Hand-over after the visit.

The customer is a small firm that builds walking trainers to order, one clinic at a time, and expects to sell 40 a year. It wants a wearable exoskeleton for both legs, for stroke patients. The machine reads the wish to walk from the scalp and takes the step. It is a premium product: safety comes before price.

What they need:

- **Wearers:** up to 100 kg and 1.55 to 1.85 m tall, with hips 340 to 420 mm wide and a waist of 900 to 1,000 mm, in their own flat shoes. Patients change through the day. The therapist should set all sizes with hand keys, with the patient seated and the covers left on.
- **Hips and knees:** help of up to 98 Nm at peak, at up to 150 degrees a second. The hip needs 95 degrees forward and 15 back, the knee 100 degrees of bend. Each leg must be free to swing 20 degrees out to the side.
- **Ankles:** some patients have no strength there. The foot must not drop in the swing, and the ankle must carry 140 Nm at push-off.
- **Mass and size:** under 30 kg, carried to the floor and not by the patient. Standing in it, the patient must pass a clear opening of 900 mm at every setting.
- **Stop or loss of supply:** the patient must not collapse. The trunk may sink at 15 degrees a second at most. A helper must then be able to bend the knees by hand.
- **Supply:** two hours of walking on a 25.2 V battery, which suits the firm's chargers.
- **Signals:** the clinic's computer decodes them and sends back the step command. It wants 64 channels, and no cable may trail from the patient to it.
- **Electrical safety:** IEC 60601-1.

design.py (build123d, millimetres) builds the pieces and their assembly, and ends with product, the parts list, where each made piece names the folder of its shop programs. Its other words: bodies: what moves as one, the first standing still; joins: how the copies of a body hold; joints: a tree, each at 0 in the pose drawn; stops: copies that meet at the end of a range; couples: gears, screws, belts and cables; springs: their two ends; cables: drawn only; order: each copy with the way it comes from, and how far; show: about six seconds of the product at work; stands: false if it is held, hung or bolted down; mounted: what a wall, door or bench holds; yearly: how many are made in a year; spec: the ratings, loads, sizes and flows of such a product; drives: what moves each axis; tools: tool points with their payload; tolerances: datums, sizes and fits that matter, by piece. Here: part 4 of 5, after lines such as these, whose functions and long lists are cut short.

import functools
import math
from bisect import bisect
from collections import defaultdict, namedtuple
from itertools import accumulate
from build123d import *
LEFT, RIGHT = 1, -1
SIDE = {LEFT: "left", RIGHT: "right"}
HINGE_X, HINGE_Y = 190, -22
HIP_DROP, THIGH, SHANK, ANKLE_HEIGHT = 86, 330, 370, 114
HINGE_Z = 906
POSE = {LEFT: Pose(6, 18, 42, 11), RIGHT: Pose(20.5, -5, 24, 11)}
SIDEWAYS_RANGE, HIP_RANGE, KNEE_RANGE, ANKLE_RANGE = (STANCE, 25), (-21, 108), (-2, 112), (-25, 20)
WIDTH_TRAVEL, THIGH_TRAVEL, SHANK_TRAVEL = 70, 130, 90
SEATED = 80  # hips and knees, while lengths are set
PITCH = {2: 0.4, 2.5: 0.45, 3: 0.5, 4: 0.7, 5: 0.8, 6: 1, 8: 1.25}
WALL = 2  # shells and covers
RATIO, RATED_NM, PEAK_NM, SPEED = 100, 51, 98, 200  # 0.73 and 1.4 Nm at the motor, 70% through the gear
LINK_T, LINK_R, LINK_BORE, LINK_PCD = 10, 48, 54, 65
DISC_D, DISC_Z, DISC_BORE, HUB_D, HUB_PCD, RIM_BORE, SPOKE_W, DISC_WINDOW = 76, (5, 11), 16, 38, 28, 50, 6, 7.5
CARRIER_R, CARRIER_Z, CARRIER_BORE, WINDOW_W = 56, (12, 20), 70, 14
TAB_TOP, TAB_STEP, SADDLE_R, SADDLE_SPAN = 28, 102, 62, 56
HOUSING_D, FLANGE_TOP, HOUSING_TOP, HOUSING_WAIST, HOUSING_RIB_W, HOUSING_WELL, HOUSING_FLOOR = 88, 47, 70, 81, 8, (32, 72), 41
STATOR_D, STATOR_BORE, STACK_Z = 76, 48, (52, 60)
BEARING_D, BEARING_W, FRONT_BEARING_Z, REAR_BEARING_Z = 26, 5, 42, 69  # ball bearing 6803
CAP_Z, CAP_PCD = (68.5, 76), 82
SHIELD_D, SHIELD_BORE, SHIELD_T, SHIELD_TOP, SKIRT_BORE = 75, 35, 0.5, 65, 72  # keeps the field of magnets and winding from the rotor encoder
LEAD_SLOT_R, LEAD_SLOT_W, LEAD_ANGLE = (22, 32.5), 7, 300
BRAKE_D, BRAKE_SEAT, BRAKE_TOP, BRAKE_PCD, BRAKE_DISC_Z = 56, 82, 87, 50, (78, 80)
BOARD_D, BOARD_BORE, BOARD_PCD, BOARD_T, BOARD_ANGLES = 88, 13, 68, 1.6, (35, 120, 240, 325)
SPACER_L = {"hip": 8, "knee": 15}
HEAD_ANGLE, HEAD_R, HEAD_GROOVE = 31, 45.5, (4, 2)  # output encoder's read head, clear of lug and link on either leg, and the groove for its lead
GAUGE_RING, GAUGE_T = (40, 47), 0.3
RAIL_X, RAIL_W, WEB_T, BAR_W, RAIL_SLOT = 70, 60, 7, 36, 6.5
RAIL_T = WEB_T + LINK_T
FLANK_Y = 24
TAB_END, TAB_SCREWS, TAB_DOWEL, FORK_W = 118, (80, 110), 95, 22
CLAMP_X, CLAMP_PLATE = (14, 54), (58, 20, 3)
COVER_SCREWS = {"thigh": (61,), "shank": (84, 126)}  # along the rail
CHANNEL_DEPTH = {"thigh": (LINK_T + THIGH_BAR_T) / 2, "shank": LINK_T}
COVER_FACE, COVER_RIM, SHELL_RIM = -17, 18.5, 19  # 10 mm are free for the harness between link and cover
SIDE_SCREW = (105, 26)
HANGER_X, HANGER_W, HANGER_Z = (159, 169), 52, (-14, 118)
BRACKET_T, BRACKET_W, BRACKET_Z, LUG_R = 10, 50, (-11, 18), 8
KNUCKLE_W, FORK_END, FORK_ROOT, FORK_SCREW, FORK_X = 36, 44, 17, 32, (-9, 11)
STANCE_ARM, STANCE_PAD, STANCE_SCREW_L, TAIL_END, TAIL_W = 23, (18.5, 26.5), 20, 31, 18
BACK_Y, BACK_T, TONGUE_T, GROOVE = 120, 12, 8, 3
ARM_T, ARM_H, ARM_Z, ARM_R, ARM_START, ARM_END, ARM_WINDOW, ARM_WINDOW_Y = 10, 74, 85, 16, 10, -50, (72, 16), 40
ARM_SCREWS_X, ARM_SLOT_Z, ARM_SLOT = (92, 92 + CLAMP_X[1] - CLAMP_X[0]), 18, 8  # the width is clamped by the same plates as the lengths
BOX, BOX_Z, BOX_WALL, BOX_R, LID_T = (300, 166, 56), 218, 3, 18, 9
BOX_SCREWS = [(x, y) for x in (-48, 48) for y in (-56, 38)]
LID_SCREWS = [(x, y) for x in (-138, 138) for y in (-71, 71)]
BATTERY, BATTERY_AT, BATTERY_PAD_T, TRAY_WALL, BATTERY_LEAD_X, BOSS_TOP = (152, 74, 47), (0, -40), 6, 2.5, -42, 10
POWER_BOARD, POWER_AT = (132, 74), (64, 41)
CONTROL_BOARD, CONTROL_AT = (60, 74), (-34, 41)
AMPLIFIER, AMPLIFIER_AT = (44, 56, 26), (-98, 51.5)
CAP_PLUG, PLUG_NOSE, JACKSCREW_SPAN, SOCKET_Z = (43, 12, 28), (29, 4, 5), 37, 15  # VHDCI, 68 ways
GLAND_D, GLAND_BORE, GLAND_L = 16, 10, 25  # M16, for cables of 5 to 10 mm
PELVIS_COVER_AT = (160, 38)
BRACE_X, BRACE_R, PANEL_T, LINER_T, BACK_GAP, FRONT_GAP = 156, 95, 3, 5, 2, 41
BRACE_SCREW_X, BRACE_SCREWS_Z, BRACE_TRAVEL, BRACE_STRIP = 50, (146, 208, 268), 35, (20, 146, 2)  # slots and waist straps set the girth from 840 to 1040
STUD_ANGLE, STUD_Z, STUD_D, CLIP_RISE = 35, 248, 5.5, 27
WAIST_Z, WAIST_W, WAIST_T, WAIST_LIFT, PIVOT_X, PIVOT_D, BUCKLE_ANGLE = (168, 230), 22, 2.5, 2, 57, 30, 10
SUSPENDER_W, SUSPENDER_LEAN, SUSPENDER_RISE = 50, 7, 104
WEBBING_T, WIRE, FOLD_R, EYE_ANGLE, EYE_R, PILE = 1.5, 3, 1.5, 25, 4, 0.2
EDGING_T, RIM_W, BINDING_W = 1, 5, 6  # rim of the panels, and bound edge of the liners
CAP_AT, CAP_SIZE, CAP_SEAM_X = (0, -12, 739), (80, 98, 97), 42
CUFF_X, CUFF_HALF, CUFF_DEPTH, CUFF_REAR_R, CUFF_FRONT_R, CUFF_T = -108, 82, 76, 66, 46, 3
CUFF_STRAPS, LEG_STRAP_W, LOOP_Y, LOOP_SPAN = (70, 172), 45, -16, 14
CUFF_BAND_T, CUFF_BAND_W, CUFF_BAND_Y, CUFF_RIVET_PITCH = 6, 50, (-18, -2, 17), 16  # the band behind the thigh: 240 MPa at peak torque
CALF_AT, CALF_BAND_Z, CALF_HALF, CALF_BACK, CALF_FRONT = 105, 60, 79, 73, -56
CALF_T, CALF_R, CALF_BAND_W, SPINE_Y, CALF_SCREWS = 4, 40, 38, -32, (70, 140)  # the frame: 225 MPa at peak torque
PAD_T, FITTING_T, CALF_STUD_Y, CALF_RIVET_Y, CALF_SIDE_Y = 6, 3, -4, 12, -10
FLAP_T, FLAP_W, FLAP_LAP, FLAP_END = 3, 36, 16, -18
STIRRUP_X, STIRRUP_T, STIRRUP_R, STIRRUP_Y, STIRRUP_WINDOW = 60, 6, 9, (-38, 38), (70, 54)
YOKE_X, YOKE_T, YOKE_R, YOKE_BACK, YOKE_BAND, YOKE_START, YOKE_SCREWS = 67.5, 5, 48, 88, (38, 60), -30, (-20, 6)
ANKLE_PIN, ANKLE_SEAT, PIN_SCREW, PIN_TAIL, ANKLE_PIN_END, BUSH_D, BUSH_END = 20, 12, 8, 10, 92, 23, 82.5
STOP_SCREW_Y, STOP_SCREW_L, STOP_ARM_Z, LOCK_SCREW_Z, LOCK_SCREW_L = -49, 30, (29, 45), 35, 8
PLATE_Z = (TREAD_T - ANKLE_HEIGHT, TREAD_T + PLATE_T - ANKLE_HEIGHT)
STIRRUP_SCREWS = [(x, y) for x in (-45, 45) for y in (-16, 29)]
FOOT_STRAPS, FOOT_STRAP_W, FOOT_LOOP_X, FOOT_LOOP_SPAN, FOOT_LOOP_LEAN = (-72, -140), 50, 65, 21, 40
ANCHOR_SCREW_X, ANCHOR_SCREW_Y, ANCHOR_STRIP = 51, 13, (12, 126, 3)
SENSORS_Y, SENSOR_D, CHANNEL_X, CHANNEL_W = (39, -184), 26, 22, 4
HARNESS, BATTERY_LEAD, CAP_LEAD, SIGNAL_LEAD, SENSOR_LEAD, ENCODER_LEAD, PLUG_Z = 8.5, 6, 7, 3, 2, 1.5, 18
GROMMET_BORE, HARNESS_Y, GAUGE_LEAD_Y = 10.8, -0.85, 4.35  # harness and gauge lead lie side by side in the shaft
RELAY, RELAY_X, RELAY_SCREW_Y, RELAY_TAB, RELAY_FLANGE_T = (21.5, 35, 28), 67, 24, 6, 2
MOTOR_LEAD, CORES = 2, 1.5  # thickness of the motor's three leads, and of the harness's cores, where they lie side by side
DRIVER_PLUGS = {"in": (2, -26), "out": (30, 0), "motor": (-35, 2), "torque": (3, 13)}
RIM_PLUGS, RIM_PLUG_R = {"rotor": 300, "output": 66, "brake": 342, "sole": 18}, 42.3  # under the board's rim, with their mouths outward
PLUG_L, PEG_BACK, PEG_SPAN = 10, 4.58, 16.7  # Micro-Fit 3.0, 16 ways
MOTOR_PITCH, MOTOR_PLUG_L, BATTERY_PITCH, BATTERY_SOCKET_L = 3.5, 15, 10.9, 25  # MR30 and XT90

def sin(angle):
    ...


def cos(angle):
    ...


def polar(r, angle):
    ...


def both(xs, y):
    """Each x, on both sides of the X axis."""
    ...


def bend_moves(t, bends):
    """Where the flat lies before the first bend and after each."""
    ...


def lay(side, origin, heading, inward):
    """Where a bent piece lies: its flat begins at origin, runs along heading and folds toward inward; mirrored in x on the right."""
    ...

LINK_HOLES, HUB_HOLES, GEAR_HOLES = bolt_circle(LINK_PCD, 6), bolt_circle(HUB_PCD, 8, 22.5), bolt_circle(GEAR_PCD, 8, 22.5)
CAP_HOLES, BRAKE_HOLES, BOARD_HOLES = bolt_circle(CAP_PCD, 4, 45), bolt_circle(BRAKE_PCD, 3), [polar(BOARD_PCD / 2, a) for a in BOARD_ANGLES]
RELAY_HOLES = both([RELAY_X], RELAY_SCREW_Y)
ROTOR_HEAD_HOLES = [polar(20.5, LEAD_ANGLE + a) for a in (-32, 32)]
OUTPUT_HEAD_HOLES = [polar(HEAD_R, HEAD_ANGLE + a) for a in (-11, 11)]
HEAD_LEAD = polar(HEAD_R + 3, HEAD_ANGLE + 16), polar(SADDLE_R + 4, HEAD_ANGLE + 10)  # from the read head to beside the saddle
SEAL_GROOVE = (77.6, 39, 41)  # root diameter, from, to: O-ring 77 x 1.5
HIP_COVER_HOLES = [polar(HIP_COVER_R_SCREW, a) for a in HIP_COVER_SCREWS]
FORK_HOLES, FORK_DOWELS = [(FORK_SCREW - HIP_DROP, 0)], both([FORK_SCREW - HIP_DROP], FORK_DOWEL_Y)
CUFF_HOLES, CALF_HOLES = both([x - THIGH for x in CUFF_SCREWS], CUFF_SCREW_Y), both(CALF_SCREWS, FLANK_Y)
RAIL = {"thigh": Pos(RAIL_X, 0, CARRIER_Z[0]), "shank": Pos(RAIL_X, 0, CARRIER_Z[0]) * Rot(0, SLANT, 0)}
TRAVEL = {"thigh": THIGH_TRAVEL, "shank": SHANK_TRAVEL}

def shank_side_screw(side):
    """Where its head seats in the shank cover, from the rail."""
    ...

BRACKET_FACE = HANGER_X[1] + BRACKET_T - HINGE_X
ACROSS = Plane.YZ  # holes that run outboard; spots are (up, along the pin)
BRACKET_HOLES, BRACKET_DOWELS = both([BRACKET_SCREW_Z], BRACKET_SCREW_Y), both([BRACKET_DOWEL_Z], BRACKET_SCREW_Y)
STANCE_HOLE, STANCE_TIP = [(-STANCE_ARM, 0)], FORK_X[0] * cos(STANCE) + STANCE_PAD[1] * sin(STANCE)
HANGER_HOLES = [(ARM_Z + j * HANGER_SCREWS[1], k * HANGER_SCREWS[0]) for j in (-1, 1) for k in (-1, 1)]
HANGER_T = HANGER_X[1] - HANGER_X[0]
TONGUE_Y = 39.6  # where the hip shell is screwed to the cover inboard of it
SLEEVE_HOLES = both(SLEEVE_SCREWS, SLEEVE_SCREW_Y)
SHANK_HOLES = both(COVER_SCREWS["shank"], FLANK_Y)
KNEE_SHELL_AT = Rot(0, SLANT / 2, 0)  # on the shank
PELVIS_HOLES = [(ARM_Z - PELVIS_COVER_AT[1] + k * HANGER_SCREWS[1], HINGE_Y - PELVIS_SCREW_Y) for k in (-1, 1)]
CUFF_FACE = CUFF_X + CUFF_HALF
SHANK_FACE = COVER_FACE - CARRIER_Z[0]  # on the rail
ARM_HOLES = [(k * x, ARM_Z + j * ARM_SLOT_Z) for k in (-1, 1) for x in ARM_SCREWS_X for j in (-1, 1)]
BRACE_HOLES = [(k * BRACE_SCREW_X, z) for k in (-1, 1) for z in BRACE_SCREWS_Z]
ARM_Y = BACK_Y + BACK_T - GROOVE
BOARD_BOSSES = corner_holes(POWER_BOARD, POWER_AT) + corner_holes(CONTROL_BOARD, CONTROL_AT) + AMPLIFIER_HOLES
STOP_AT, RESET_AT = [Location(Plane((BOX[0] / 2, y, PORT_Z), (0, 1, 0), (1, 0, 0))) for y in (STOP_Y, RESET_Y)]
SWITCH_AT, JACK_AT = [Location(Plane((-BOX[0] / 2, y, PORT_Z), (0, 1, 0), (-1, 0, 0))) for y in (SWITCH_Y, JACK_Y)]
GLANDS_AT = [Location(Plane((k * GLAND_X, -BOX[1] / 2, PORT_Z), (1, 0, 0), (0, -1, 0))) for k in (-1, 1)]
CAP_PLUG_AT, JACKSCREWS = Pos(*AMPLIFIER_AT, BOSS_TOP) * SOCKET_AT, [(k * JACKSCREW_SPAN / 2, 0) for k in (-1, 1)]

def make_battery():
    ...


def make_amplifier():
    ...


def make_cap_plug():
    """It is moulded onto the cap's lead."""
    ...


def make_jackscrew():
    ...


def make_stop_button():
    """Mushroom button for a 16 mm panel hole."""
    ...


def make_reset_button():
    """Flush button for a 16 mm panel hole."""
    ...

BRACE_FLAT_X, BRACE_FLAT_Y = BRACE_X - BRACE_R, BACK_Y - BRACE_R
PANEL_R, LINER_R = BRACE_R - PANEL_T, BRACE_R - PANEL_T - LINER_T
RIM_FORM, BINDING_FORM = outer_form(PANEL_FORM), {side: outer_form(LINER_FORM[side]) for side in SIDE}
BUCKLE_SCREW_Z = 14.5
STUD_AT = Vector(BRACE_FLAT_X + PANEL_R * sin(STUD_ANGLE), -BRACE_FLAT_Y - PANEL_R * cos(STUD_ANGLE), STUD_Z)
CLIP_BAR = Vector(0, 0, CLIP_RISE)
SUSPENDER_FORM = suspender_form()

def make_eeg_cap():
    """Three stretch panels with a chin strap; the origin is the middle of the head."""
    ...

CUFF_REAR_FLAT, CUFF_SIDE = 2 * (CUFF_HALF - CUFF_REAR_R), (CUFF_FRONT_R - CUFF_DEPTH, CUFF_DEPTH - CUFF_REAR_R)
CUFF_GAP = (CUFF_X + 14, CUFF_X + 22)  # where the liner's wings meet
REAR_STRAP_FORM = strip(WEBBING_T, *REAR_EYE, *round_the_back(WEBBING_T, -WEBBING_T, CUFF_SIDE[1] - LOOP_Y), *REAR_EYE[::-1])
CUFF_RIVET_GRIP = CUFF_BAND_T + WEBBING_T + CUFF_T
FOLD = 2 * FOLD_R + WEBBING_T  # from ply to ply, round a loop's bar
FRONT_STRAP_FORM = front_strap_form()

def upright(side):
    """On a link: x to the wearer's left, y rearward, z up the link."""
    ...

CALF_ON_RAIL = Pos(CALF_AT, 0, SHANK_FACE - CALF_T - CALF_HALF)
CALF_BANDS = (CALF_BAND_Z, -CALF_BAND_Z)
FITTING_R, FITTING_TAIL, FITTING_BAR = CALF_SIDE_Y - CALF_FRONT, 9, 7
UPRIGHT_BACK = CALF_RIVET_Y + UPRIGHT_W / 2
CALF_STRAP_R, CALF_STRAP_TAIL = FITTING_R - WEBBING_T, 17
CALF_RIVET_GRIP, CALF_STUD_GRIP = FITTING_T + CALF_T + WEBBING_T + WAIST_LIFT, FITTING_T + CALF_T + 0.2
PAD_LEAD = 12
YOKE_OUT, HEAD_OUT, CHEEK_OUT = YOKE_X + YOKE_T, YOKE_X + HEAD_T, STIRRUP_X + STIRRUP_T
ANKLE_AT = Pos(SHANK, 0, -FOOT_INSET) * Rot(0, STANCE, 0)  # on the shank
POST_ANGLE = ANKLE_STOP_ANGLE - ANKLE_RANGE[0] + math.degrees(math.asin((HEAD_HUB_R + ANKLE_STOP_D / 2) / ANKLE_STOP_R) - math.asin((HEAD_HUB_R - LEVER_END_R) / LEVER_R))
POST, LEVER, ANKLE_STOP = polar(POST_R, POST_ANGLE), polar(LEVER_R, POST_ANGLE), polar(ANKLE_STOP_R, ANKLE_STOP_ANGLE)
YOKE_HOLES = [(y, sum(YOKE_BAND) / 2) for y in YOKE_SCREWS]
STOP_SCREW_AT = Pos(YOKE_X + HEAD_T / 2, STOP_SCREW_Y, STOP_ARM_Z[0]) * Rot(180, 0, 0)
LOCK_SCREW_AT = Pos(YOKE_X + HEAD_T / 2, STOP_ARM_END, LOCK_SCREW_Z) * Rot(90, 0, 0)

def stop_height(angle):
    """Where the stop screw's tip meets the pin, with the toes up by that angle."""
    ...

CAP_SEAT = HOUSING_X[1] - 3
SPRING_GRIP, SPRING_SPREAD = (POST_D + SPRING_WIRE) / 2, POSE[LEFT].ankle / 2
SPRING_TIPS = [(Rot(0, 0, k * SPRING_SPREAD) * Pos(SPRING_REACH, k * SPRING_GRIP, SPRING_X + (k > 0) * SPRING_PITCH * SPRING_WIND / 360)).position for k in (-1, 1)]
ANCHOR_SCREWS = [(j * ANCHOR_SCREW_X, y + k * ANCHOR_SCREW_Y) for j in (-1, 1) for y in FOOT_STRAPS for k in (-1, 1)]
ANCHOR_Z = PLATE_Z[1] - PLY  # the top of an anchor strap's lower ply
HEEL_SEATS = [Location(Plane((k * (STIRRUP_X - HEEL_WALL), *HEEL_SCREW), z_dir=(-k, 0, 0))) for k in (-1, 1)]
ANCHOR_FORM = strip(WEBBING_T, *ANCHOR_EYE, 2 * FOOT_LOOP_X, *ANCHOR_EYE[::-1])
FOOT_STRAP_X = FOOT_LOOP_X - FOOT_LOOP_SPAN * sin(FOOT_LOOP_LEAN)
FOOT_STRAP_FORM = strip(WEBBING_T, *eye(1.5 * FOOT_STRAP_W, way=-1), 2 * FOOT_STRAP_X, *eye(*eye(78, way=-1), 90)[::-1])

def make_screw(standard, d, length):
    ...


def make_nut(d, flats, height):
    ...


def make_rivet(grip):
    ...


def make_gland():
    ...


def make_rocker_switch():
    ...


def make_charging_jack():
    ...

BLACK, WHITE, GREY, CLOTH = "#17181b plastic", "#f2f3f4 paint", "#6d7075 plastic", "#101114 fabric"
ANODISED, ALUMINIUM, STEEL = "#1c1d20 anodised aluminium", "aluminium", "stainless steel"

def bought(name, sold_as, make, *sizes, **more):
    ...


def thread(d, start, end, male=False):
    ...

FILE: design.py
bought("Pivot rivet", f"RIVET 4x{PANEL_T + WAIST_LIFT + WAIST_T:g}", make_rivet, PANEL_T + WAIST_LIFT + WAIST_T, finish="blackened steel")
bought("Cuff rivet", f"RIVET 4x{CUFF_RIVET_GRIP:g}", make_rivet, CUFF_RIVET_GRIP, finish="blackened steel")
bought("Calf rivet", f"RIVET 4x{CALF_RIVET_GRIP:g}", make_rivet, CALF_RIVET_GRIP, finish="blackened steel")
bought("Calf stud", f"RIVET 4x{CALF_STUD_GRIP:g}", make_rivet, CALF_STUD_GRIP, finish="blackened steel")
bought("EEG cap", "EEG cap with 64 electrodes, chin strap, and a lead that unplugs at the nape", make_eeg_cap, material="fabric", finish="#1b1b20 fabric", grams=160)
bought("EEG amplifier", "isolated EEG amplifier module, 64 channels, 5 V 1 W, with a 68-way VHDCI socket", make_amplifier, material="ABS", finish="grey plastic", grams=70,
       threads=[thread(2, (x, AMPLIFIER[1] / 2, SOCKET_Z), (x, AMPLIFIER[1] / 2 - 6, SOCKET_Z)) for x, _ in JACKSCREWS])
bought("Cap plug", "68-way VHDCI plug on the EEG cap's lead", make_cap_plug, material="PVC", finish=BLACK, grams=20)
bought("Jackscrew", "knurled thumb screw M2 of a VHDCI plug", make_jackscrew, material="steel", finish="nickel", grams=3, threads=[thread(2, (0, 0, -CAP_PLUG[2] + 2), (0, 0, -CAP_PLUG[2] - 4), True)])
bought("Battery", "lithium-ion battery pack 7S2P of 21700 cells, 25.2 V 8.4 Ah, 60 A and 90 A for 10 s, with protection board, fuse and thermistor", make_battery, material="PVC", finish="blue plastic", grams=1060)
bought("Stop button", "latching emergency stop button, 16 mm, two NC contacts, 24 V 3 A", make_stop_button, material="PA6", finish="#c0281e plastic", grams=25,
       threads=[{**thread(6, (0, 0, 0), (0, 0, -10), True), "d": 16}])
bought("Reset button", "push button, 16 mm, one NO contact, 24 V 2 A", make_reset_button, material="PA6", finish=BLACK, grams=8, threads=[{**thread(6, (0, 0, 0), (0, 0, -10), True), "d": 16}])
bought("Button nut", "panel nut M16 x 1", make_nut, 16, 19, 3, material="brass", finish="nickel", grams=3, threads=[{**thread(6, (0, 0, 0), (0, 0, 3)), "d": 16}])
bought("Main switch", "SWITCH rocker", make_rocker_switch)
bought("Charging jack", "JACK 5.5x2.1", make_charging_jack)
bought("Jack nut", "ISO4035 M8x1", make_nut, 8, 13, 4)
bought("Gland", f"GLAND M{GLAND_D}", make_gland)
bought("Gland nut", f"polyamide lock nut M{GLAND_D} x 1.5 for cable glands", make_nut, GLAND_D, 22, 5, material="PA6", finish=BLACK, grams=1.5,
       threads=[{**thread(6, (0, 0, 0), (0, 0, 5)), "d": GLAND_D, "pitch": 1.5}])

# ---------------------------------------------------------------- Putting it together, step by step

PLACES, BODIES, JOINS, ORDER = defaultdict(list), defaultdict(list, pelvis=[]), [], []
JOINTS, STOPS, COUPLES, DRIVES, SPRINGS, CABLES, TOOLS = [], [], [], [], [], [], []
OUT, IN, FLIP = (0, 0, 1), (0, 0, -1), Rot(180, 0, 0)


def spot(frame, *at):
    return [round(v, 3) for v in (frame * Pos(*at)).position]


def way(frame, along):
    return [round(v, 6) for v in (frame * Pos(*along)).position - frame.position]


def put(name, link, *places):
    """Adds copies of a piece to a link, and gives their names."""
    names = [f"{name}-{len(PLACES[name]) + k + 1}" for k in range(len(places))]
    PLACES[name] += places
    BODIES[link] += names
    return names


def step(steps, names, frame=None, along=OUT, travel=60, **more):
    steps.append({"put": names, **({"from": way(frame, along), "travel": travel} if frame else {}), **more})
    return names


def fit(steps, name, link, places, along=OUT, travel=60):
    """Puts copies on, from a side of the first one; the first of a group is just laid down."""
    places = places if isinstance(places, list) else [places]
    return step(steps, put(name, link, *places), places[0] if steps else None, along, travel)


def fit_group(steps, name, inner, frame, along=OUT, travel=120):
    steps.append({"group": name, "steps": inner})
    step(steps, [f"@{name}"], frame, along, travel)


def thread_in(steps, name, link, *places):
    """Webbing is threaded where it lies; the welded loops are closed, and it is the webbing that goes through them"""
    return step(steps, put(name, link, *places), in_place="threaded")


def at(frame, spots, z=0, turn=Location()):
    return [frame * Pos(*xy, z) * turn for xy in spots]


def screws(steps, standard, d, length, link, places, reach=2, **more):
    """Screws in metal go in with medium thread locker; those of the width and length clamps have a nylon patch, so they can be set again."""
    kind = {"ISO4762": "Cap screw", "ISO7380": "Button screw", "ISO10642": "Countersunk screw", "TAPPING": "Tapping screw"}[standard]
    size = f"{'M' * (standard != 'TAPPING')}{d}x{length}"
    bought(f"{kind} {size}", f"{standard} {size}", make_screw, standard, d, length, **{"finish": "blackened steel", **more})
    return fit(steps, f"{kind} {size}", link, places, OUT, length + reach)


def join(how, to, *others):
    JOINS.extend([other, to, how] for other in others)


def by_run(form):
    """Places a strap by its main run, which begins after the first fold."""
    count = 1 + [abs(bend.angle) >= 180 for bend in form.bends].index(True)
    return (bend_moves(form.t, form.bends)[count] * Pos(form.marks[2 * count - 1], 0, 0)).inverse()


def cable(d, finish, *runs):
    """Each run is a link, a frame and corners in it; every corner is rounded as widely as its neighbours allow."""
    links, corners = zip(*[(link, (frame * Pos(*p)).position) for link, frame, *points in runs for p in points])
    legs = [b - a for a, b in zip(corners, corners[1:])]
    ways = [leg.normalized() for leg in legs]
    tangents = [0, *(math.tan(math.radians(a.get_angle(b)) / 2) for a, b in zip(ways, ways[1:])), 0]
    room = [leg.length / max(a + b, 1e-6) for leg, a, b in zip(legs, tangents, tangents[1:])]
    through = [(links[0], corners[0], ways[0])]
    for k in range(1, len(legs)):
        run = tangents[k] * min(room[k - 1], room[k], 12 * d)
        through += [(links[k], corners[k] - ways[k - 1] * run, ways[k - 1]), (links[k], corners[k] + ways[k] * run, ways[k])]
    through.append((links[-1], corners[-1], ways[-1]))
    kept = [p for p, after in zip(through, through[1:]) if (p[1] - after[1]).length > 0.5] + through[-1:]
    CABLES.append({"d": d, "finish": finish, "through": [[link, [round(v, 2) for v in p], [round(v, 4) for v in along]] for link, p, along in kept]})


def hinge(name, on, moves, frame, axis, span=None, angle=0, **more):
    JOINTS.append({"name": name, "type": "hinge", "on": on, "moves": moves, "at": spot(frame, 0, 0, 0), "axis": way(frame, axis), **({"range": [a - angle for a in span]} if span else {}), **more})


def slide(name, on, moves, frame, axis, travel, slotted, clamps, holds_by, **more):
    """A setting that two screws in a slot lock, and stop at both ends."""
    JOINTS.append({"name": name, "type": "slide", "on": on, "moves": moves, "at": spot(frame, 0, 0, 0), "axis": way(frame, axis), "range": [0, travel], "holds_by": holds_by, **more})
    STOPS.extend({"joint": name, "at": end, "between": [clamp, slotted]} for end, clamp in zip((0, travel), clamps))


PELVIS = Pos(0, 0, HINGE_Z)
BACK = PELVIS * Location(Plane((0, BACK_Y, 0), (-1, 0, 0), (0, 1, 0)))
BOX_AT = BACK * Pos(0, BOX_Z, TONGUE_T)
Frames = namedtuple("Frames", "hinge hip thigh knee shank ankle foot")


def leg_frames(side):
    """The sideways hinge, and for each further joint the link above it and the link below."""
    pose = POSE[side]
    pin = PELVIS * Location(Plane((side * HINGE_X, HINGE_Y, 0), (0, 0, -1), (side, 0, 0)))
    hip = pin * Rot(0, -pose.sideways, 0) * Pos(HIP_DROP, 0, 0)
    thigh = hip * Rot(0, 0, -side * pose.hip)
    knee = thigh * Pos(THIGH, 0, 0)
    shank = knee * Rot(0, 0, side * pose.knee)
    ankle = shank * ANKLE_AT
    return Frames(pin, hip, thigh, knee, shank, ankle * upright(side), ankle * Rot(0, 0, -side * pose.ankle) * upright(side))


def seated(side):
    """While the wearer sits, the feet are clear of the floor."""
    return {f"{SIDE[side]} hip": SEATED - POSE[side].hip, f"{SIDE[side]} knee": SEATED - POSE[side].knee}


def build_drive(joint, side, upper, lower, frame, link_frame):
    """Builds a drive on its rail, bolts it to the link above, and gives the rail's name."""
    name, steps, shaft_steps, cap_steps, rail_steps = f"{SIDE[side]} {joint}", [], [], [], []
    rotor, part = f"{name} rotor", {"hip": "thigh", "knee": "shank"}[joint]
    bearing = lambda z: put("Bearing inner ring", rotor, frame * Pos(0, 0, z)) + put("Bearing outer ring", lower, frame * Pos(0, 0, z))

    housing, = fit(steps, "Motor housing", lower, frame)
    front = step(steps, bearing(FRONT_BEARING_Z), frame)
    stator, = fit(steps, "Stator", lower, frame)
    shaft, = fit(shaft_steps, "Rotor shaft", rotor, frame)
    magnets, = fit(shaft_steps, "Rotor", rotor, frame)
    join("glue", shaft, magnets, *fit(shaft_steps, "Rotor encoder ring", rotor, frame))
    rear = step(shaft_steps, bearing(REAR_BEARING_Z), frame)
    fit_group(steps, rotor, shaft_steps, frame)
    join("glue", housing, stator, front[1])
    join("press", shaft, front[0], rear[0])
    fit(steps, "Wave spring", lower, frame * Pos(0, 0, REAR_BEARING_Z + BEARING_W))
    cap, = fit(cap_steps, "End cap", lower, frame)
    fit(cap_steps, "Rotor read head", lower, frame, IN)
    screws(cap_steps, "ISO4762", 2, 8, lower, at(frame, ROTOR_HEAD_HOLES, CAP_Z[1] - 2.3))
    join("glue", cap, *fit(cap_steps, "Encoder shield", lower, frame * Pos(0, 0, SHIELD_TOP - SHIELD_T), IN))
    fit_group(steps, f"{name} cap", cap_steps, frame)
    join("glue", cap, rear[1])  # retaining compound, which cures under the wave spring's preload
    screws(steps, "ISO4762", 3, 12, lower, at(frame, CAP_HOLES, CAP_Z[1]))
    if joint == "knee":
        step(steps, put("Brake body", lower, frame) + put("Brake disc", rotor, frame), frame)
        screws(steps, "ISO4762", 3, 12, lower, at(frame, BRAKE_HOLES, BRAKE_SEAT))

    generator, = fit(steps, "Wave generator", rotor, frame, IN)
    join("glue", shaft, generator)
    felt, = fit(steps, "Grease ring", upper, link_frame, IN)
    fit(steps, "Gear seal", lower, frame * Pos(0, 0, sum(SEAL_GROOVE[1:]) / 2), IN)
    _, flexspline = step(steps, put("Gear ring", lower, frame) + put("Flexspline", upper, link_frame), frame, IN)
    rail, = fit(rail_steps, f"{part.title()} rail", lower, frame * RAIL[part])
    join("press", rail, *step(rail_steps, put("Rail dowel", lower, *at(frame, both([TAB_DOWEL], FLANK_Y), CARRIER_Z[0] - 8.5)), frame))
    fit(rail_steps, "Carrier", lower, frame)
    for x, length, z in zip(TAB_SCREWS, (25, 16), (TAB_TOP, CARRIER_Z[1])):
        screws(rail_steps, "ISO4762", 5, length, lower, at(frame, both([x], FLANK_Y), z))
    fit_group(steps, f"{name} rail", rail_steps, frame, IN)
    screws(steps, "ISO4762", 4, 35, lower, at(frame, GEAR_HOLES, FLANGE_TOP))
    if joint == "hip":
        fit(steps, "Shorting relay", lower, frame * Pos(RELAY_X, 0, TAB_TOP))
        screws(steps, "ISO7380", 3, 8, lower, at(frame, RELAY_HOLES, TAB_TOP + RELAY_FLANGE_T))
    fit(steps, "Output read head", lower, frame, IN)
    screws(steps, "ISO4762", 2.5, 10, lower, at(frame, OUTPUT_HEAD_HOLES, CARRIER_Z[0] - 3.5, FLIP))
    disc, = fit(steps, "Torque disc", upper, link_frame, IN)
    join("glue", disc, *fit(steps, "Output encoder ring", upper, link_frame, IN))
    join("glue", disc, *fit(steps, "Torque gauges", upper, link_frame, IN))  # then calibrated with a lever and weights
    screws(steps, "ISO4762", 5, 16, upper, at(link_frame, HUB_HOLES, DISC_Z[0], FLIP))
    join("glue", flexspline, felt, *fit(steps, "Cable tube", upper, link_frame, IN, 80))

    board_z = CAP_Z[1] + SPACER_L[joint]
    fit(steps, f"{joint.title()} board spacer", lower, at(frame, BOARD_HOLES, CAP_Z[1]))
    board, = fit(steps, "Driver board", lower, frame * Pos(0, 0, board_z))
    join("snap", board, *fit(steps, "Board grommet", lower, frame * Pos(0, 0, board_z), OUT, 10))
    screws(steps, "ISO7380", 3, {"hip": 16, "knee": 20}[joint], lower, at(frame, BOARD_HOLES, board_z + BOARD_T))
    fit_group(ORDER, f"{name} drive", steps, frame)
    screws(ORDER, "ISO4762", 5, 16, upper, at(link_frame, LINK_HOLES, -LINK_T / 2, FLIP))

    axis = (0, 0, side if joint == "knee" else -side)
    hinge(name, upper, lower, frame, axis, {"hip": HIP_RANGE, "knee": KNEE_RANGE}[joint], getattr(POSE[side], joint))
    hinge(rotor, lower, rotor, frame, axis)
    COUPLES.append({"follows": rotor, "drive": name, "ratio": RATIO, "between": [generator, flexspline], "unit": True})
    # Walking asks about 44 Nm; a straight leg held level with the heaviest wearer asks 86 Nm of the hip, which it gives only briefly.
    DRIVES.append({"joint": name, "by": [stator, magnets], "rated": RATED_NM, "peak": PEAK_NM, "speed": SPEED, "brake": joint == "knee"})
    return rail


def build_slide(part, side, upper, lower, frame, rail):
    """Clamps a bar in its rail."""
    on_rail = frame * RAIL[part]
    plate, = fit(ORDER, "Clamp plate", lower, on_rail, (1, 0, 0), 150)
    clamps = screws(ORDER, "ISO7380", 6, 20, lower, at(on_rail, [(x, 0) for x in CLAMP_X], CLAMP_PLATE[2]))
    slide(f"{SIDE[side]} {part} length", upper, lower, on_rail * Pos(CLAMP_X[1], 0, CHANNEL_DEPTH[part] - RAIL_T), (1, 0, 0), TRAVEL[part], rail, clamps, [plate, rail], after=seated(side))


def stop_turn(angle):
    """How many degrees the stop screw is turned in, from the end of the ankle's range, to stop it at that angle."""
    return int(360 * (stop_height(ANKLE_RANGE[1]) - stop_height(angle)) / PITCH[8])


def build_foot(side, frames, lower):
    word, foot, steps = SIDE[side], f"{SIDE[side]} foot", []
    on_axis = lambda frame, k: frame * Location(Plane((0, 0, 0), (0, k, 0), (k, 0, 0)))
    cheek = lambda frame, k, yz, z=0: on_axis(frame, k) * Pos(k * yz[0], yz[1], z)
    flat = frames.foot

    bar_steps, ankle, setting = [], f"{word} ankle", f"{word} ankle stop"
    on_rail, in_arm = frames.shank * RAIL["shank"], frames.ankle * Pos((side - 1) * STOP_SCREW_AT.position.X, 0, 0)
    bar, = fit(bar_steps, f"Shank bar {word}", lower, on_axis(frames.ankle, side))
    yoke, = fit(bar_steps, f"Yoke {word}", lower, frames.ankle * lay(side, (YOKE_X, YOKE_START, 0), (0, 1, 0), (-1, 0, 0)), OUT, 20)
    screws(bar_steps, "ISO10642", 6, 16, lower, [cheek(frames.ankle, side, yz, YOKE_X - YOKE_T) * FLIP for yz in YOKE_HOLES])
    for k, seat, post in ((side, bar, "Short spring post"), (-side, yoke, "Yoke spring post")):
        join("press", seat, *fit(bar_steps, "Ankle bush", lower, on_axis(frames.ankle, k), IN, 20))
        fit(bar_steps, post, lower, cheek(frames.ankle, k, LEVER), OUT, 12)
    tip = in_arm * STOP_SCREW_AT * Pos(0, 0, STOP_ARM_Z[0] - stop_height(ANKLE_RANGE[1]))
    stop_screw, = fit(bar_steps, "Stop screw", setting, tip * FLIP * Pos(0, 0, STOP_SCREW_L), OUT, 20)
    lock, = fit(bar_steps, "Lock screw", lower, in_arm * LOCK_SCREW_AT, OUT, 10)
    fit(steps, f"Stirrup {word}", foot, flat * lay(side, (CHEEK_OUT, 0, 0), (0, 0, -1), (-1, 0, 0)))
    fit(steps, "Sole plate", foot, flat * Pos(0, 0, PLATE_Z[0]), IN, 20)
    screws(steps, "ISO10642", 5, 16, foot, at(flat, STIRRUP_SCREWS, PLATE_Z[0], FLIP))
    plate, = fit(steps, f"Footplate {word}", foot, flat, OUT, 150)
    for seat in HEEL_SEATS:
        screws(steps, "ISO10642", 4, 8, foot, [flat * seat])
    fit_group(steps, f"{word} shank bar", bar_steps, flat, OUT, 150)
    for piece, seat in (("Ankle pin", on_axis(flat, side)), ("Ankle pin", on_axis(flat, -side)), ("Ankle stop pin", cheek(flat, side, ANKLE_STOP))):
        pin, = fit(steps, piece, foot, seat, OUT, 24)
        fit(steps, "Stop washer", foot, seat * Pos(0, 0, STIRRUP_X) * FLIP, OUT, 10)
        screws(steps, "ISO7380", PIN_SCREW, 16, foot, [seat * Pos(0, 0, STIRRUP_X - 2) * FLIP])
    for k in (side, -side):
        fit(steps, "Long spring post", foot, cheek(flat, k, POST), OUT, 10)
        coil = on_axis(flat, k) * Rot(0, 0, 90 - k * (90 - POST_ANGLE - SPRING_SPREAD))
        spring, = fit(steps, "Ankle spring", foot, coil, OUT, 25)
        on_stirrup, on_shank = [spot(coil, *end) for end in SPRING_TIPS[::k]]
        SPRINGS.append({"copy": spring, "from": [lower, on_shank], "to": [foot, on_stirrup], "window": True})
        fit(steps, f"Ankle housing {SIDE[k]}", foot, on_axis(flat, k))
        fit(steps, "Ankle cap", foot, on_axis(flat, k))
        fit(steps, "Cap washer", foot, on_axis(flat, k) * Pos(0, 0, CAP_SEAT + 2), OUT, 10)
        screws(steps, "ISO7380", 5, 16, foot, [on_axis(flat, k) * Pos(0, 0, CAP_SEAT + 3)])
    join("glue", plate, *fit(steps, f"Tread {word}", foot, flat * Pos(0, 0, -ANKLE_HEIGHT), IN, 20))
    join("glue", plate, *fit(steps, "Sole sensor", foot, at(flat, [(0, y) for y in SENSORS_Y], PLATE_Z[1] - 0.5), OUT, 20))
    across = lambda x, y, z: flat * lay(side, (x, y, z), (-1, 0, 0), (0, 0, -1))
    anchors = step(steps, put("Anchor strap", foot, *[across(FOOT_LOOP_X, y, ANCHOR_Z) * by_run(ANCHOR_FORM) for y in FOOT_STRAPS]), flat, OUT, 20)
    fit(steps, "Anchor strip", foot, at(flat, [(k * ANCHOR_SCREW_X, 0) for k in (-1, 1)], PLATE_Z[1]), OUT, 20)
    screws(steps, "ISO10642", 3, 16, foot, at(flat, ANCHOR_SCREWS, PLATE_Z[1] + ANCHOR_STRIP[2]))
    join("glue", plate, *fit(steps, f"Insole {word}", foot, flat * Pos(0, 0, PLATE_Z[1]), OUT, 80))
    sloping = Rot(0, -math.degrees(FOLD / 2 / FOOT_STRAP_X), 0) * Pos(0, 0, -FOLD_R - WEBBING_T)  # over the outer loop's bar, under the inner one's
    for y, anchor in zip(FOOT_STRAPS, anchors):
        loops = thread_in(steps, "Foot loop", foot, *[flat * lay(k, (FOOT_LOOP_X, y, ANCHOR_Z + FOLD_R), (0, 0, 1), (1, 0, 0)) * Rot(0, FOOT_LOOP_LEAN, 0) for k in (-1, 1)])
        strap, = thread_in(steps, "Foot strap", foot, across(FOOT_STRAP_X, y, ANCHOR_Z + FOLD_R + FOOT_LOOP_SPAN * cos(FOOT_LOOP_LEAN)) * sloping * by_run(FOOT_STRAP_FORM))
        join("linked", anchor, *loops)  # its ends are stitched round the loops
        join("linked", strap, *loops)  # stitched round the outer loop; through the inner one it is laid back on itself, and grips
    fit_group(ORDER, ankle, steps, on_rail, IN, 40)
    hinge(ankle, lower, foot, flat, (-1, 0, 0), ANKLE_RANGE, POSE[side].ankle, holds_by="load")
    STOPS.extend({"joint": ankle, "at": a - POSE[side].ankle, "between": [pin, stop]} for a, stop in zip(ANKLE_RANGE, (bar, stop_screw)))
    JOINTS.append({"name": setting, "type": "screw", "on": lower, "moves": setting, "at": spot(tip, 0, 0, 0), "axis": way(tip, OUT), "pitch": PITCH[8], "range": [0, stop_turn(0)],
                   "after": {ankle: -POSE[side].ankle}, "holds_by": [lock, stop_screw]})
    # A 100 kg wearer's leg (16 kg, in the cuffs and on the sole) asks 55 Nm of the hip when level, as 7 kg at the foot do
    TOOLS.append({"on": plate, "at": spot(flat, 0, -60, PLATE_Z[1]), "payload_kg": 7})


def with_inserts(name, piece, link, frame, seats):
    """Sets inserts in a shell before it goes on; they are knurled and melted in, here and in the back box, not pressed cold"""
    steps = []
    shell, = fit(steps, piece, link, frame)
    join("press", shell, *fit(steps, "Insert", link, seats, OUT, 12))
    fit_group(ORDER, name, steps, seats[0], IN)


def build_covers(side, frames, hip, thigh, sleeve, shank):
    word, on_rail = SIDE[side], frames.shank * RAIL["shank"]
    mirrored = lambda spots: [(x, side * y) for x, y in spots]
    fit(ORDER, f"Hip cover {word}", hip, frames.hip, IN, 30)
    screws(ORDER, "ISO4762", 3, 12, hip, at(frames.hip, mirrored(HIP_COVER_HOLES), -LINK_T / 2 - 3, FLIP), 40)
    bosses = both([RAIL_X + x for x in COVER_SCREWS["thigh"]], FLANK_Y)
    fit(ORDER, "Upper thigh cover", thigh, frames.thigh, IN, 50)
    with_inserts(f"{word} hip shell", "Hip shell", thigh, frames.thigh, at(frames.thigh, bosses, CARRIER_Z[0], FLIP))
    screws(ORDER, "ISO4762", 4, 30, thigh, at(frames.thigh, bosses, -LINK_T / 2 - 5, FLIP))
    for k in (-1, 1):
        screws(ORDER, "TAPPING", 2.9, 9.5, thigh, [frames.thigh * Location(Plane((SIDE_SCREW[0], k * (TONGUE_Y + 3), SIDE_SCREW[1]), z_dir=(0, k, 0)))])
    fit(ORDER, f"Lower thigh cover {word}", sleeve, frames.knee, IN, 50)
    fit(ORDER, "Thigh shell", sleeve, frames.thigh)
    screws(ORDER, "TAPPING", 2.9, 13, sleeve, at(frames.thigh, SLEEVE_HOLES, SHELL_RIM - 3, FLIP), 60)
    step(ORDER, put(f"Shank cover {word}", shank, on_rail), frames.shank, IN, 50)
    with_inserts(f"{word} knee shell", "Knee shell", shank, frames.shank * KNEE_SHELL_AT, at(on_rail, SHANK_HOLES, 0, FLIP))
    screws(ORDER, "ISO4762", 4, 30, shank, at(on_rail, SHANK_HOLES, -RAIL_T - 5, FLIP))
    screws(ORDER, "ISO7380", 3, 16, shank, [on_rail * shank_side_screw(side)])

def build_thigh_cuff(side, frames, sleeve):
    word, frame, steps = SIDE[side], frames.thigh * upright(side), []
    inboard, bar = CUFF_X - CUFF_HALF, WEBBING_T + FOLD_R
    shell, = fit(steps, f"Cuff shell {word}", sleeve, frame * lay(side, (inboard, CUFF_SIDE[0], 0), (0, 1, 0), (1, 0, 0)))
    loops, rivets = [], []
    for x in CUFF_STRAPS:
        rear, = thread_in(steps, "Rear thigh strap", sleeve, frame * lay(side, (inboard - WEBBING_T, LOOP_Y, -x), (0, 1, 0), (1, 0, 0)) * by_run(REAR_STRAP_FORM))
        loops.append(thread_in(steps, "Thigh loop", sleeve, *[frame * lay(side, (u, LOOP_Y, -x), (0, -1, 0), (1, 0, 0)) for u in (inboard - bar, CUFF_FACE + bar)]))
        join("linked", rear, *loops[-1])  # its ends are stitched round the loops
        rivets += [frame * lay(side, (CUFF_X + k * CUFF_RIVET_PITCH / 2, CUFF_DEPTH - CUFF_T, -x), (1, 0, 0), (0, -1, 0)) for k in (-1, 1)]
    step(steps, put(f"Cuff band {word}", sleeve, frame * lay(side, (COVER_FACE, CUFF_BAND_Y[0], 0), (0, 1, 0), (-1, 0, 0))), frame, (0, 1, 0), 120)
    fit(steps, "Cuff rivet", sleeve, rivets, OUT, 14)
    fit(ORDER, "Thigh cuff spacer", sleeve, at(frames.knee, CUFF_HOLES), IN, 14)
    fit_group(ORDER, f"{word} thigh cuff", steps, frames.thigh, IN, 10)
    screws(ORDER, "ISO7380", 5, 25, sleeve, at(frames.knee, CUFF_HOLES, COVER_FACE - CUFF_BAND_T, FLIP))  # the liner's loose lower flap lifts off these
    lining, steps = frame * lay(side, (CUFF_GAP[0], CUFF_T - CUFF_DEPTH, 0), (-1, 0, 0), (0, 1, 0)), []
    liner, = fit(steps, f"Cuff liner {word}", sleeve, lining)
    join("sew", liner, *thread_in(steps, f"Cuff binding {word}", sleeve, lining * Pos(0, 0, -EDGING_T)))
    fit_group(ORDER, f"{word} cuff liner", steps, frame, (0, -1, 0), 170)
    join("glue", shell, liner)
    for x, pair in zip(CUFF_STRAPS, loops):  # stitched round the outboard loop; through the inboard one it is laid back on itself, and grips
        start = lay(side, (CUFF_FACE + WEBBING_T + FOLD, LOOP_Y - LOOP_SPAN, -x), (0, -1, 0), (-1, 0, 0))
        join("linked", *thread_in(ORDER, "Front thigh strap", sleeve, frame * start * by_run(FRONT_STRAP_FORM)), *pair)


def build_calf_cuff(side, frames, shank):
    word, on_rail, steps = SIDE[side], frames.shank * RAIL["shank"], []
    frame, outside = on_rail * CALF_ON_RAIL * upright(side), CALF_HALF + CALF_T
    forward = lambda x, y, z: frame * lay(side, (x, y, z), (0, -1, 0), (-x, 0, 0))  # on either side of the calf, with Z toward it
    band, = fit(steps, f"Calf frame {word}", shank, frame * lay(side, (outside, SPINE_Y, 0), (0, 1, 0), (-1, 0, 0)))
    fit(steps, f"Calf upright {word}", shank, forward(-CALF_HALF, UPRIGHT_BACK, 0), OUT, 20)
    for z in CALF_BANDS:
        fit(steps, "Calf fitting", shank, forward(CALF_HALF, CALF_STUD_Y + FITTING_TAIL, z), OUT, 20)
        fit(steps, "Calf stud", shank, forward(outside, CALF_STUD_Y, z) * FLIP, OUT, 12)
        thread_in(steps, "Calf strap", shank, forward(-outside - WEBBING_T, CALF_RIVET_Y + CALF_STRAP_TAIL, z))
        seat = forward(-outside - WEBBING_T, CALF_RIVET_Y, z) * FLIP
        fit(steps, "Pivot washer", shank, seat, OUT, 10)
        fit(steps, "Calf rivet", shank, seat * Pos(0, 0, WAIST_LIFT), OUT, 16)
        for k in (-1, 1):
            sewing = []
            pad, = fit(sewing, "Calf pad", shank, frame * lay(k, (CALF_HALF - CALF_R - PAD_LEAD, CALF_BACK, z + 6), (1, 0, 0), (0, -1, 0)))
            join("sew", pad, *fit(sewing, "Calf flap", shank, frame * lay(k, (CALF_HALF - PAD_T, FLAP_END, z), (0, 1, 0), (-1, 0, 0)), OUT, 12))
            fit_group(steps, f"lined {pad.lower()}", sewing, frame, (-k, -0.3, 0), 12)
            join("glue", band, pad)
    fit(ORDER, "Cuff spacer", shank, at(on_rail, CALF_HOLES, -CARRIER_Z[0]), IN, 14)
    fit_group(ORDER, f"{word} calf cuff", steps, on_rail, IN, 10)
    for x in CALF_SCREWS:  # they come in from the front, between the two straps
        pair = screws(ORDER, "ISO7380", 5, 25, shank, at(on_rail, both([x], FLANK_Y), SHANK_FACE - CALF_T, FLIP))
        ORDER[-1] = {"put": pair, "path": [way(on_rail, (0, 0, -42)), way(on_rail, (CALF_AT - x, 0, 0)), way(frame, (0, -160, 0))]}


def build_leg(side):
    word, frames = SIDE[side], leg_frames(side)
    arm, hip, thigh, sleeve, shank, lower = [f"{word} {link}" for link in ("hip arm", "hip link", "upper thigh", "lower thigh", "upper shank", "lower shank")]
    turned = Location() if side == LEFT else FLIP

    slotted, = step(ORDER, put("Hip arm", arm, PELVIS * lay(side, (ARM_START, ARM_Y + ARM_T, ARM_Z), (1, 0, 0), (0, -1, 0))), BACK)
    seats = [xy for xy in ARM_HOLES if xy[0] * side < 0]
    plates = fit(ORDER, "Clamp plate", "pelvis", at(BACK, [(min(x for x, _ in seats) - CLAMP_X[0], z) for _, z in seats[:2]], ARM_Y + ARM_T - BACK_Y))
    clamps = screws(ORDER, "ISO4762", 6, 20, "pelvis", at(BACK, seats, ARM_Y + ARM_T - BACK_Y + CLAMP_PLATE[2]))
    slide(f"{word} hip width", "pelvis", arm, PELVIS * Pos(side * ARM_SCREWS_X[0], ARM_Y, ARM_Z), (side, 0, 0), WIDTH_TRAVEL, slotted, (clamps[2], clamps[0]), [plates[0], slotted])
    hanging = PELVIS * Location(Plane((side * HANGER_X[0], HINGE_Y, 0), (0, 0, 1), (side, 0, 0)))
    steps = []
    hanger, = fit(steps, "Hanger", arm, hanging)
    join("press", hanger, *fit(steps, "Bracket dowel", arm, at(hanging, BRACKET_DOWELS, HANGER_T - 8), OUT, 12))
    fit_group(ORDER, f"{word} hanger", steps, hanging, IN, 20)
    screws(ORDER, "ISO4762", 6, 20, arm, at(hanging, HANGER_HOLES, HANGER_T + ARM_T))
    pinned = lambda frame: frame * Location(Plane((0, 0, 0), (0, 0, 1), (0, -1, 0)))
    steps, tail = [], pinned(frames.hinge) * ACROSS.location * Pos(*STANCE_HOLE[0]) * Rot(0, 0, 90)
    bracket, = fit(steps, "Hinge bracket", arm, pinned(frames.hinge))
    stance, = fit(steps, "Stance screw", arm, tail * Pos(0, 0, STANCE_TIP - STANCE_SCREW_L) * FLIP, OUT, 20)
    fit(steps, "Stance nut", arm, tail * Pos(0, 0, BRACKET_FACE - BRACKET_T) * FLIP, OUT, 10)
    fit_group(ORDER, f"{word} hinge bracket", steps, hanging, OUT, 60)
    screws(ORDER, "ISO7380", 8, 20, arm, at(hanging, BRACKET_HOLES, 0, FLIP))
    cover = PELVIS * Location(Plane((side * PELVIS_COVER_AT[0], HINGE_Y, PELVIS_COVER_AT[1]), (0, 0, 1), (side, 0, 0)))
    seats = [(x, side * y) for x, y in PELVIS_HOLES]
    with_inserts(f"{word} pelvis cover", f"Pelvis cover {word}", arm, cover, at(cover, seats, HANGER_X[1] + ARM_T - PELVIS_COVER_AT[0], FLIP))
    screws(ORDER, "ISO7380", 4, 16, arm, at(cover, seats, HANGER_X[1] - PELVIS_COVER_AT[0], FLIP))

    steps, swung = [], pinned(frames.hip * Pos(-HIP_DROP, 0, 0))
    knuckle, = fit(steps, "Hinge link", hip, swung)
    for end in (swung, swung * FLIP):
        join("press", knuckle, *fit(steps, "Hinge bush", hip, end * Pos(0, 0, KNUCKLE_W / 2 - 0.5), OUT, 20))
    link, = fit(steps, "Hip link", hip, frames.hip * turned, (1, 0, 0), 30)
    screws(steps, "ISO7380", 6, 20, hip, at(frames.hip, FORK_HOLES, FORK_X[0], FLIP))
    # Screwed together and squared in a jig, fork and link have their pilot holes drilled out and reamed as one; they stay a pair.
    dowels = fit(steps, "Fork dowel", hip, at(frames.hip, FORK_DOWELS, FORK_X[0]), OUT, 24)
    join("press", knuckle, *dowels)
    join("press", link, *dowels)
    fit_group(ORDER, f"{word} hinge link", steps, frames.hinge, (1, 0, 1), 40)
    pin = PELVIS * Location(Plane((side * HINGE_X, HINGE_Y, 0), z_dir=(0, -1, 0)))
    fit(ORDER, "Hinge pin", arm, pin * Pos(0, 0, BRACKET_W / 2), OUT, 65)
    fit(ORDER, "Washer M6", arm, pin * FLIP * Pos(0, 0, BRACKET_W / 2), OUT, 20)
    fit(ORDER, "Hinge nut", arm, pin * FLIP * Pos(0, 0, BRACKET_W / 2 + 1.6), OUT, 20)
    # Its weight lays the leg on the inward stop, where it stands and walks; the wearer's leg swings it out, and the sole on the floor then holds it.
    hinge(f"{word} hip sideways", arm, hip, frames.hinge, (0, -1, 0), SIDEWAYS_RANGE, POSE[side].sideways, holds_by="load")
    STOPS.extend({"joint": f"{word} hip sideways", "at": a - POSE[side].sideways, "between": [knuckle, stop]} for a, stop in zip(SIDEWAYS_RANGE, (stance, bracket)))

    rail = build_drive("hip", side, hip, thigh, frames.thigh, frames.hip)
    step(ORDER, put("Thigh bar", sleeve, frames.knee * turned), frames.knee, IN, 30)
    build_slide("thigh", side, thigh, sleeve, frames.thigh, rail)
    rail = build_drive("knee", side, sleeve, shank, frames.shank, frames.knee)
    build_foot(side, frames, lower)
    build_slide("shank", side, shank, lower, frames.shank, rail)
    build_covers(side, frames, hip, thigh, sleeve, shank)
    build_thigh_cuff(side, frames, sleeve)
    build_calf_cuff(side, frames, shank)
    wire_leg(side, frames, arm, hip, thigh, sleeve, shank, lower, f"{word} foot")


def build_back_box():
    steps = []
    box, = fit(steps, "Back box", "pelvis", BOX_AT)
    join("press", box, *fit(steps, "Insert", "pelvis", at(BOX_AT, LID_SCREWS, BOX[2]), OUT, 12))
    join("snap", box, *fit(steps, "Main switch", "pelvis", BOX_AT * SWITCH_AT))
    for piece, nut, place in (("Stop button", "Button nut", STOP_AT), ("Reset button", "Button nut", RESET_AT), ("Charging jack", "Jack nut", JACK_AT), *(("Gland", "Gland nut", gland) for gland in GLANDS_AT)):
        fit(steps, piece, "pelvis", BOX_AT * place, OUT, 35)
        fit(steps, nut, "pelvis", BOX_AT * place * FLIP * Pos(0, 0, BOX_WALL), OUT, 30)
    fit_group(ORDER, "back box", steps, BOX_AT)
    screws(ORDER, "ISO7380", 5, 10, "pelvis", at(BOX_AT, BOX_SCREWS, BOX_WALL))
    for piece, xy in (("Power board", POWER_AT), ("Controller board", CONTROL_AT), ("EEG amplifier", AMPLIFIER_AT)):
        fit(ORDER, piece, "pelvis", BOX_AT * Pos(*xy, BOSS_TOP))
    screws(ORDER, "TAPPING", 2.9, 9.5, "pelvis", at(BOX_AT, BOARD_BOSSES, BOSS_TOP + BOARD_T))
    heights = accumulate((BOX_WALL, BATTERY_PAD_T, BATTERY[2]))
    below, battery, above = [fit(ORDER, piece, "pelvis", BOX_AT * Pos(*BATTERY_AT, z)) for piece, z in zip(("Battery pad", "Battery", "Battery pad"), heights)]
    join("glue", *battery, *below, *above)
    fit(ORDER, "Box lid", "pelvis", BOX_AT)
    screws(ORDER, "ISO7380", 4, 12, "pelvis", at(BOX_AT, LID_SCREWS, BOX[2] + 4))
    fit(ORDER, "Cap plug", "pelvis", BOX_AT * CAP_PLUG_AT, OUT, 20)
    fit(ORDER, "Jackscrew", "pelvis", at(BOX_AT * CAP_PLUG_AT, JACKSCREWS, CAP_PLUG[2]), OUT, 35)


def build_brace():
    panels, corner = {}, PELVIS * Pos(BRACE_FLAT_X, -BRACE_FLAT_Y, 0) * Rot(0, 0, BUCKLE_ANGLE - 90)
    for side, word in SIDE.items():
        steps, place = [], PELVIS * lay(side, (BACK_GAP, BACK_Y, 0), (1, 0, 0), (0, -1, 0))
        panels[side], = fit(steps, f"Brace panel {word}", "pelvis", place)
        rim = put(f"Panel rim {word}", "pelvis", place * Pos(0, 0, -EDGING_T) * bend_moves(EDGING_T, RIM_FORM.bends)[1])
        join("glue", panels[side], *step(steps, rim, PELVIS, (side, -1, 0), 20))
        fit_group(ORDER, f"{word} brace panel", steps, PELVIS, OUT, 300)
        fit(ORDER, "Brace strip", "pelvis", BACK * Pos(-side * BRACE_SCREW_X, 0, -PANEL_T - BRACE_STRIP[2]), IN, 20)
        screws(ORDER, "ISO7380", 5, 12, "pelvis", at(BACK, [xy for xy in BRACE_HOLES if xy[0] * side < 0], -PANEL_T - BRACE_STRIP[2], FLIP))
    pivots = [PELVIS * Location(Plane((-PIVOT_X, -BACK_Y, z), z_dir=(0, -1, 0))) for z in WAIST_Z]
    fit(ORDER, "Pivot washer", "pelvis", pivots, OUT, 10)
    fit(ORDER, "Waist strap", "pelvis", [PELVIS * lay(LEFT, (-PIVOT_X - PIVOT_D / 2, -BACK_Y - WAIST_LIFT - WAIST_T, z), (1, 0, 0), (0, 1, 0)) for z in WAIST_Z], IN)
    fit(ORDER, "Pivot rivet", "pelvis", [pivot * Pos(0, 0, WAIST_LIFT + WAIST_T) for pivot in pivots], OUT, 12)
    fit(ORDER, "Buckle", "pelvis", [corner * Pos(0, 0, z) for z in WAIST_Z], (1, 0, 0), 20)
    screws(ORDER, "ISO7380", 3, 8, "pelvis", [corner * Location(Plane((PANEL_R, 0, z + k * BUCKLE_SCREW_Z), z_dir=(-1, 0, 0))) for z in WAIST_Z for k in (-1, 1)])
    for side in SIDE:
        for hand, frame in ((side, PELVIS), (-side, PELVIS * Rot(0, 0, 180))):
            stud, facing = frame * Pos(hand * STUD_AT.X, STUD_AT.Y, STUD_Z), (hand * sin(STUD_ANGLE), -cos(STUD_ANGLE), 0)
            fit(ORDER, f"Suspender clip {SIDE[hand]}", "pelvis", stud, -Vector(facing), 30)
            screws(ORDER, "ISO7380", 4, 6, "pelvis", [stud * Location(Plane(Vector(facing) * PANEL_T, z_dir=facing))], finish=STEEL)
        leaning = PELVIS * Pos(side * STUD_AT.X, STUD_AT.Y, STUD_Z) * Pos(CLIP_BAR) * Rot(0, side * SUSPENDER_LEAN, 0) * Rot(0, 0, 90) * Rot(0, -SUSPENDER_RISE, 0) * Pos(0, 0, FOLD_R)
        thread_in(ORDER, "Suspender", "pelvis", leaning * by_run(SUSPENDER_FORM))
    for side, word in SIDE.items():
        lining = PELVIS * lay(side, (BACK_GAP, BACK_Y - PANEL_T, 0), (1, 0, 0), (0, -1, 0))
        liner, = thread_in(ORDER, f"Brace liner {word}", "pelvis", lining)
        join("sew", liner, *thread_in(ORDER, f"Brace binding {word}", "pelvis", lining * Pos(0, 0, -EDGING_T) * bend_moves(EDGING_T, BINDING_FORM[side].bends)[1]))
        join("glue", panels[side], liner)
    fit(ORDER, "EEG cap", "pelvis", PELVIS * Pos(*CAP_AT))


# ---------------------------------------------------------------- Wiring

JACKET, LEAD = "black rubber", "grey rubber"
UNDER_LINK = (COVER_FACE + WALL - LINK_T / 2) / 2


def wire_drive(joint, upper, lower, frame, link_frame):
    """Motor, encoders, torque gauges, and brake or shorting relay to the drive's own board; each lead ends in a keyed plug."""
    under, top, plug = CAP_Z[1] + SPACER_L[joint], CAP_Z[1] + SPACER_L[joint] + BOARD_T, DRIVER_PLUGS
    out = lambda r, z, angle: (*polar(r, angle), z)
    into = lambda name, r: [out(r, under - 1.5, RIM_PLUGS[name]), out(RIM_PLUG_R, under - 1.5, RIM_PLUGS[name])]
    (x, y), low = plug["motor"], under - 3.2
    cable(MOTOR_LEAD, "red rubber", (lower, frame, *(out(LEAD_SLOT_R[1], z, LEAD_ANGLE) for z in (STACK_Z[1] + 4, low - 6.2, low)), (0, -37, low), (x, -37, low), (x, y - MOTOR_PLUG_L, low)))
    cable(ENCODER_LEAD, LEAD, (lower, frame, out(21, CAP_Z[0] + 0.8, LEAD_ANGLE), out(29.3, CAP_Z[0] + 0.8, LEAD_ANGLE), out(29.3, under - 1.5, LEAD_ANGLE), out(52, under - 1.5, LEAD_ANGLE + 16), *into("rotor", 51)))
    cable(ENCODER_LEAD, LEAD, (lower, frame, *((*xy, CARRIER_Z[0] + 0.8) for xy in HEAD_LEAD), (*HEAD_LEAD[1], CARRIER_Z[1] - 1), out(55, 68, HEAD_ANGLE + 16), *into("output", 51)))
    cable(ENCODER_LEAD, LEAD, (upper, link_frame, (0, 22, DISC_Z[0] - GAUGE_T), (0, 22, -3), (0, GAUGE_LEAD_Y + 2, -3), (0, GAUGE_LEAD_Y, 6)), (lower, frame, (0, GAUGE_LEAD_Y, 55), (0, GAUGE_LEAD_Y, top + 1), (0, GAUGE_LEAD_Y, top + 8), (*plug["torque"], top + 4)))
    cable(CORES, "red rubber", (lower, frame, (0, HARNESS_Y, top), (0, HARNESS_Y, top + 7), (plug["in"][0], plug["in"][1] + PLUG_L, top + 4), (*plug["in"], top + 4)))
    if joint == "knee":
        cable(ENCODER_LEAD, LEAD, (lower, frame, out(BRAKE_D / 2, CAP_Z[1] + 3, RIM_PLUGS["brake"]), out(51, CAP_Z[1] + 3, RIM_PLUGS["brake"]), *into("brake", 51)))
    else:  # the relay's coil takes the brake's socket; the three leads of its contacts join the motor's in their plug
        tabs, beside = (RELAY[1] + RELAY_TAB) / 2, RELAY_SCREW_Y + 8
        cable(ENCODER_LEAD, LEAD, (lower, frame, (RELAY_X + 5, tabs, TAB_TOP + 6), (RELAY_X + 5, beside, TAB_TOP + 6), (RELAY_X, beside - 6, 62), (53, 6, 64), *into("brake", 51)))
        cable(MOTOR_LEAD, "red rubber", (lower, frame, (RELAY_X - 5, tabs, TAB_TOP + 24), (RELAY_X - 5, beside, TAB_TOP + 24), *(out(50, 58, a) for a in range(60, 211, 30)), out(52, 68, 232),
                                         (x, -34, low), (x, y - MOTOR_PLUG_L, low)))


def through_shaft(joint, angle, upper, lower, frame, link_frame):
    """The harness comes in at that angle under the link and runs up the hollow shaft; its sleeve ends in the board's grommet."""
    top = CAP_Z[1] + SPACER_L[joint] + BOARD_T
    return [(upper, link_frame, (*polar(35, angle), UNDER_LINK), (0, HARNESS_Y, COVER_FACE + 1)), (lower, frame, (0, HARNESS_Y, 14.5), (0, HARNESS_Y, top))]
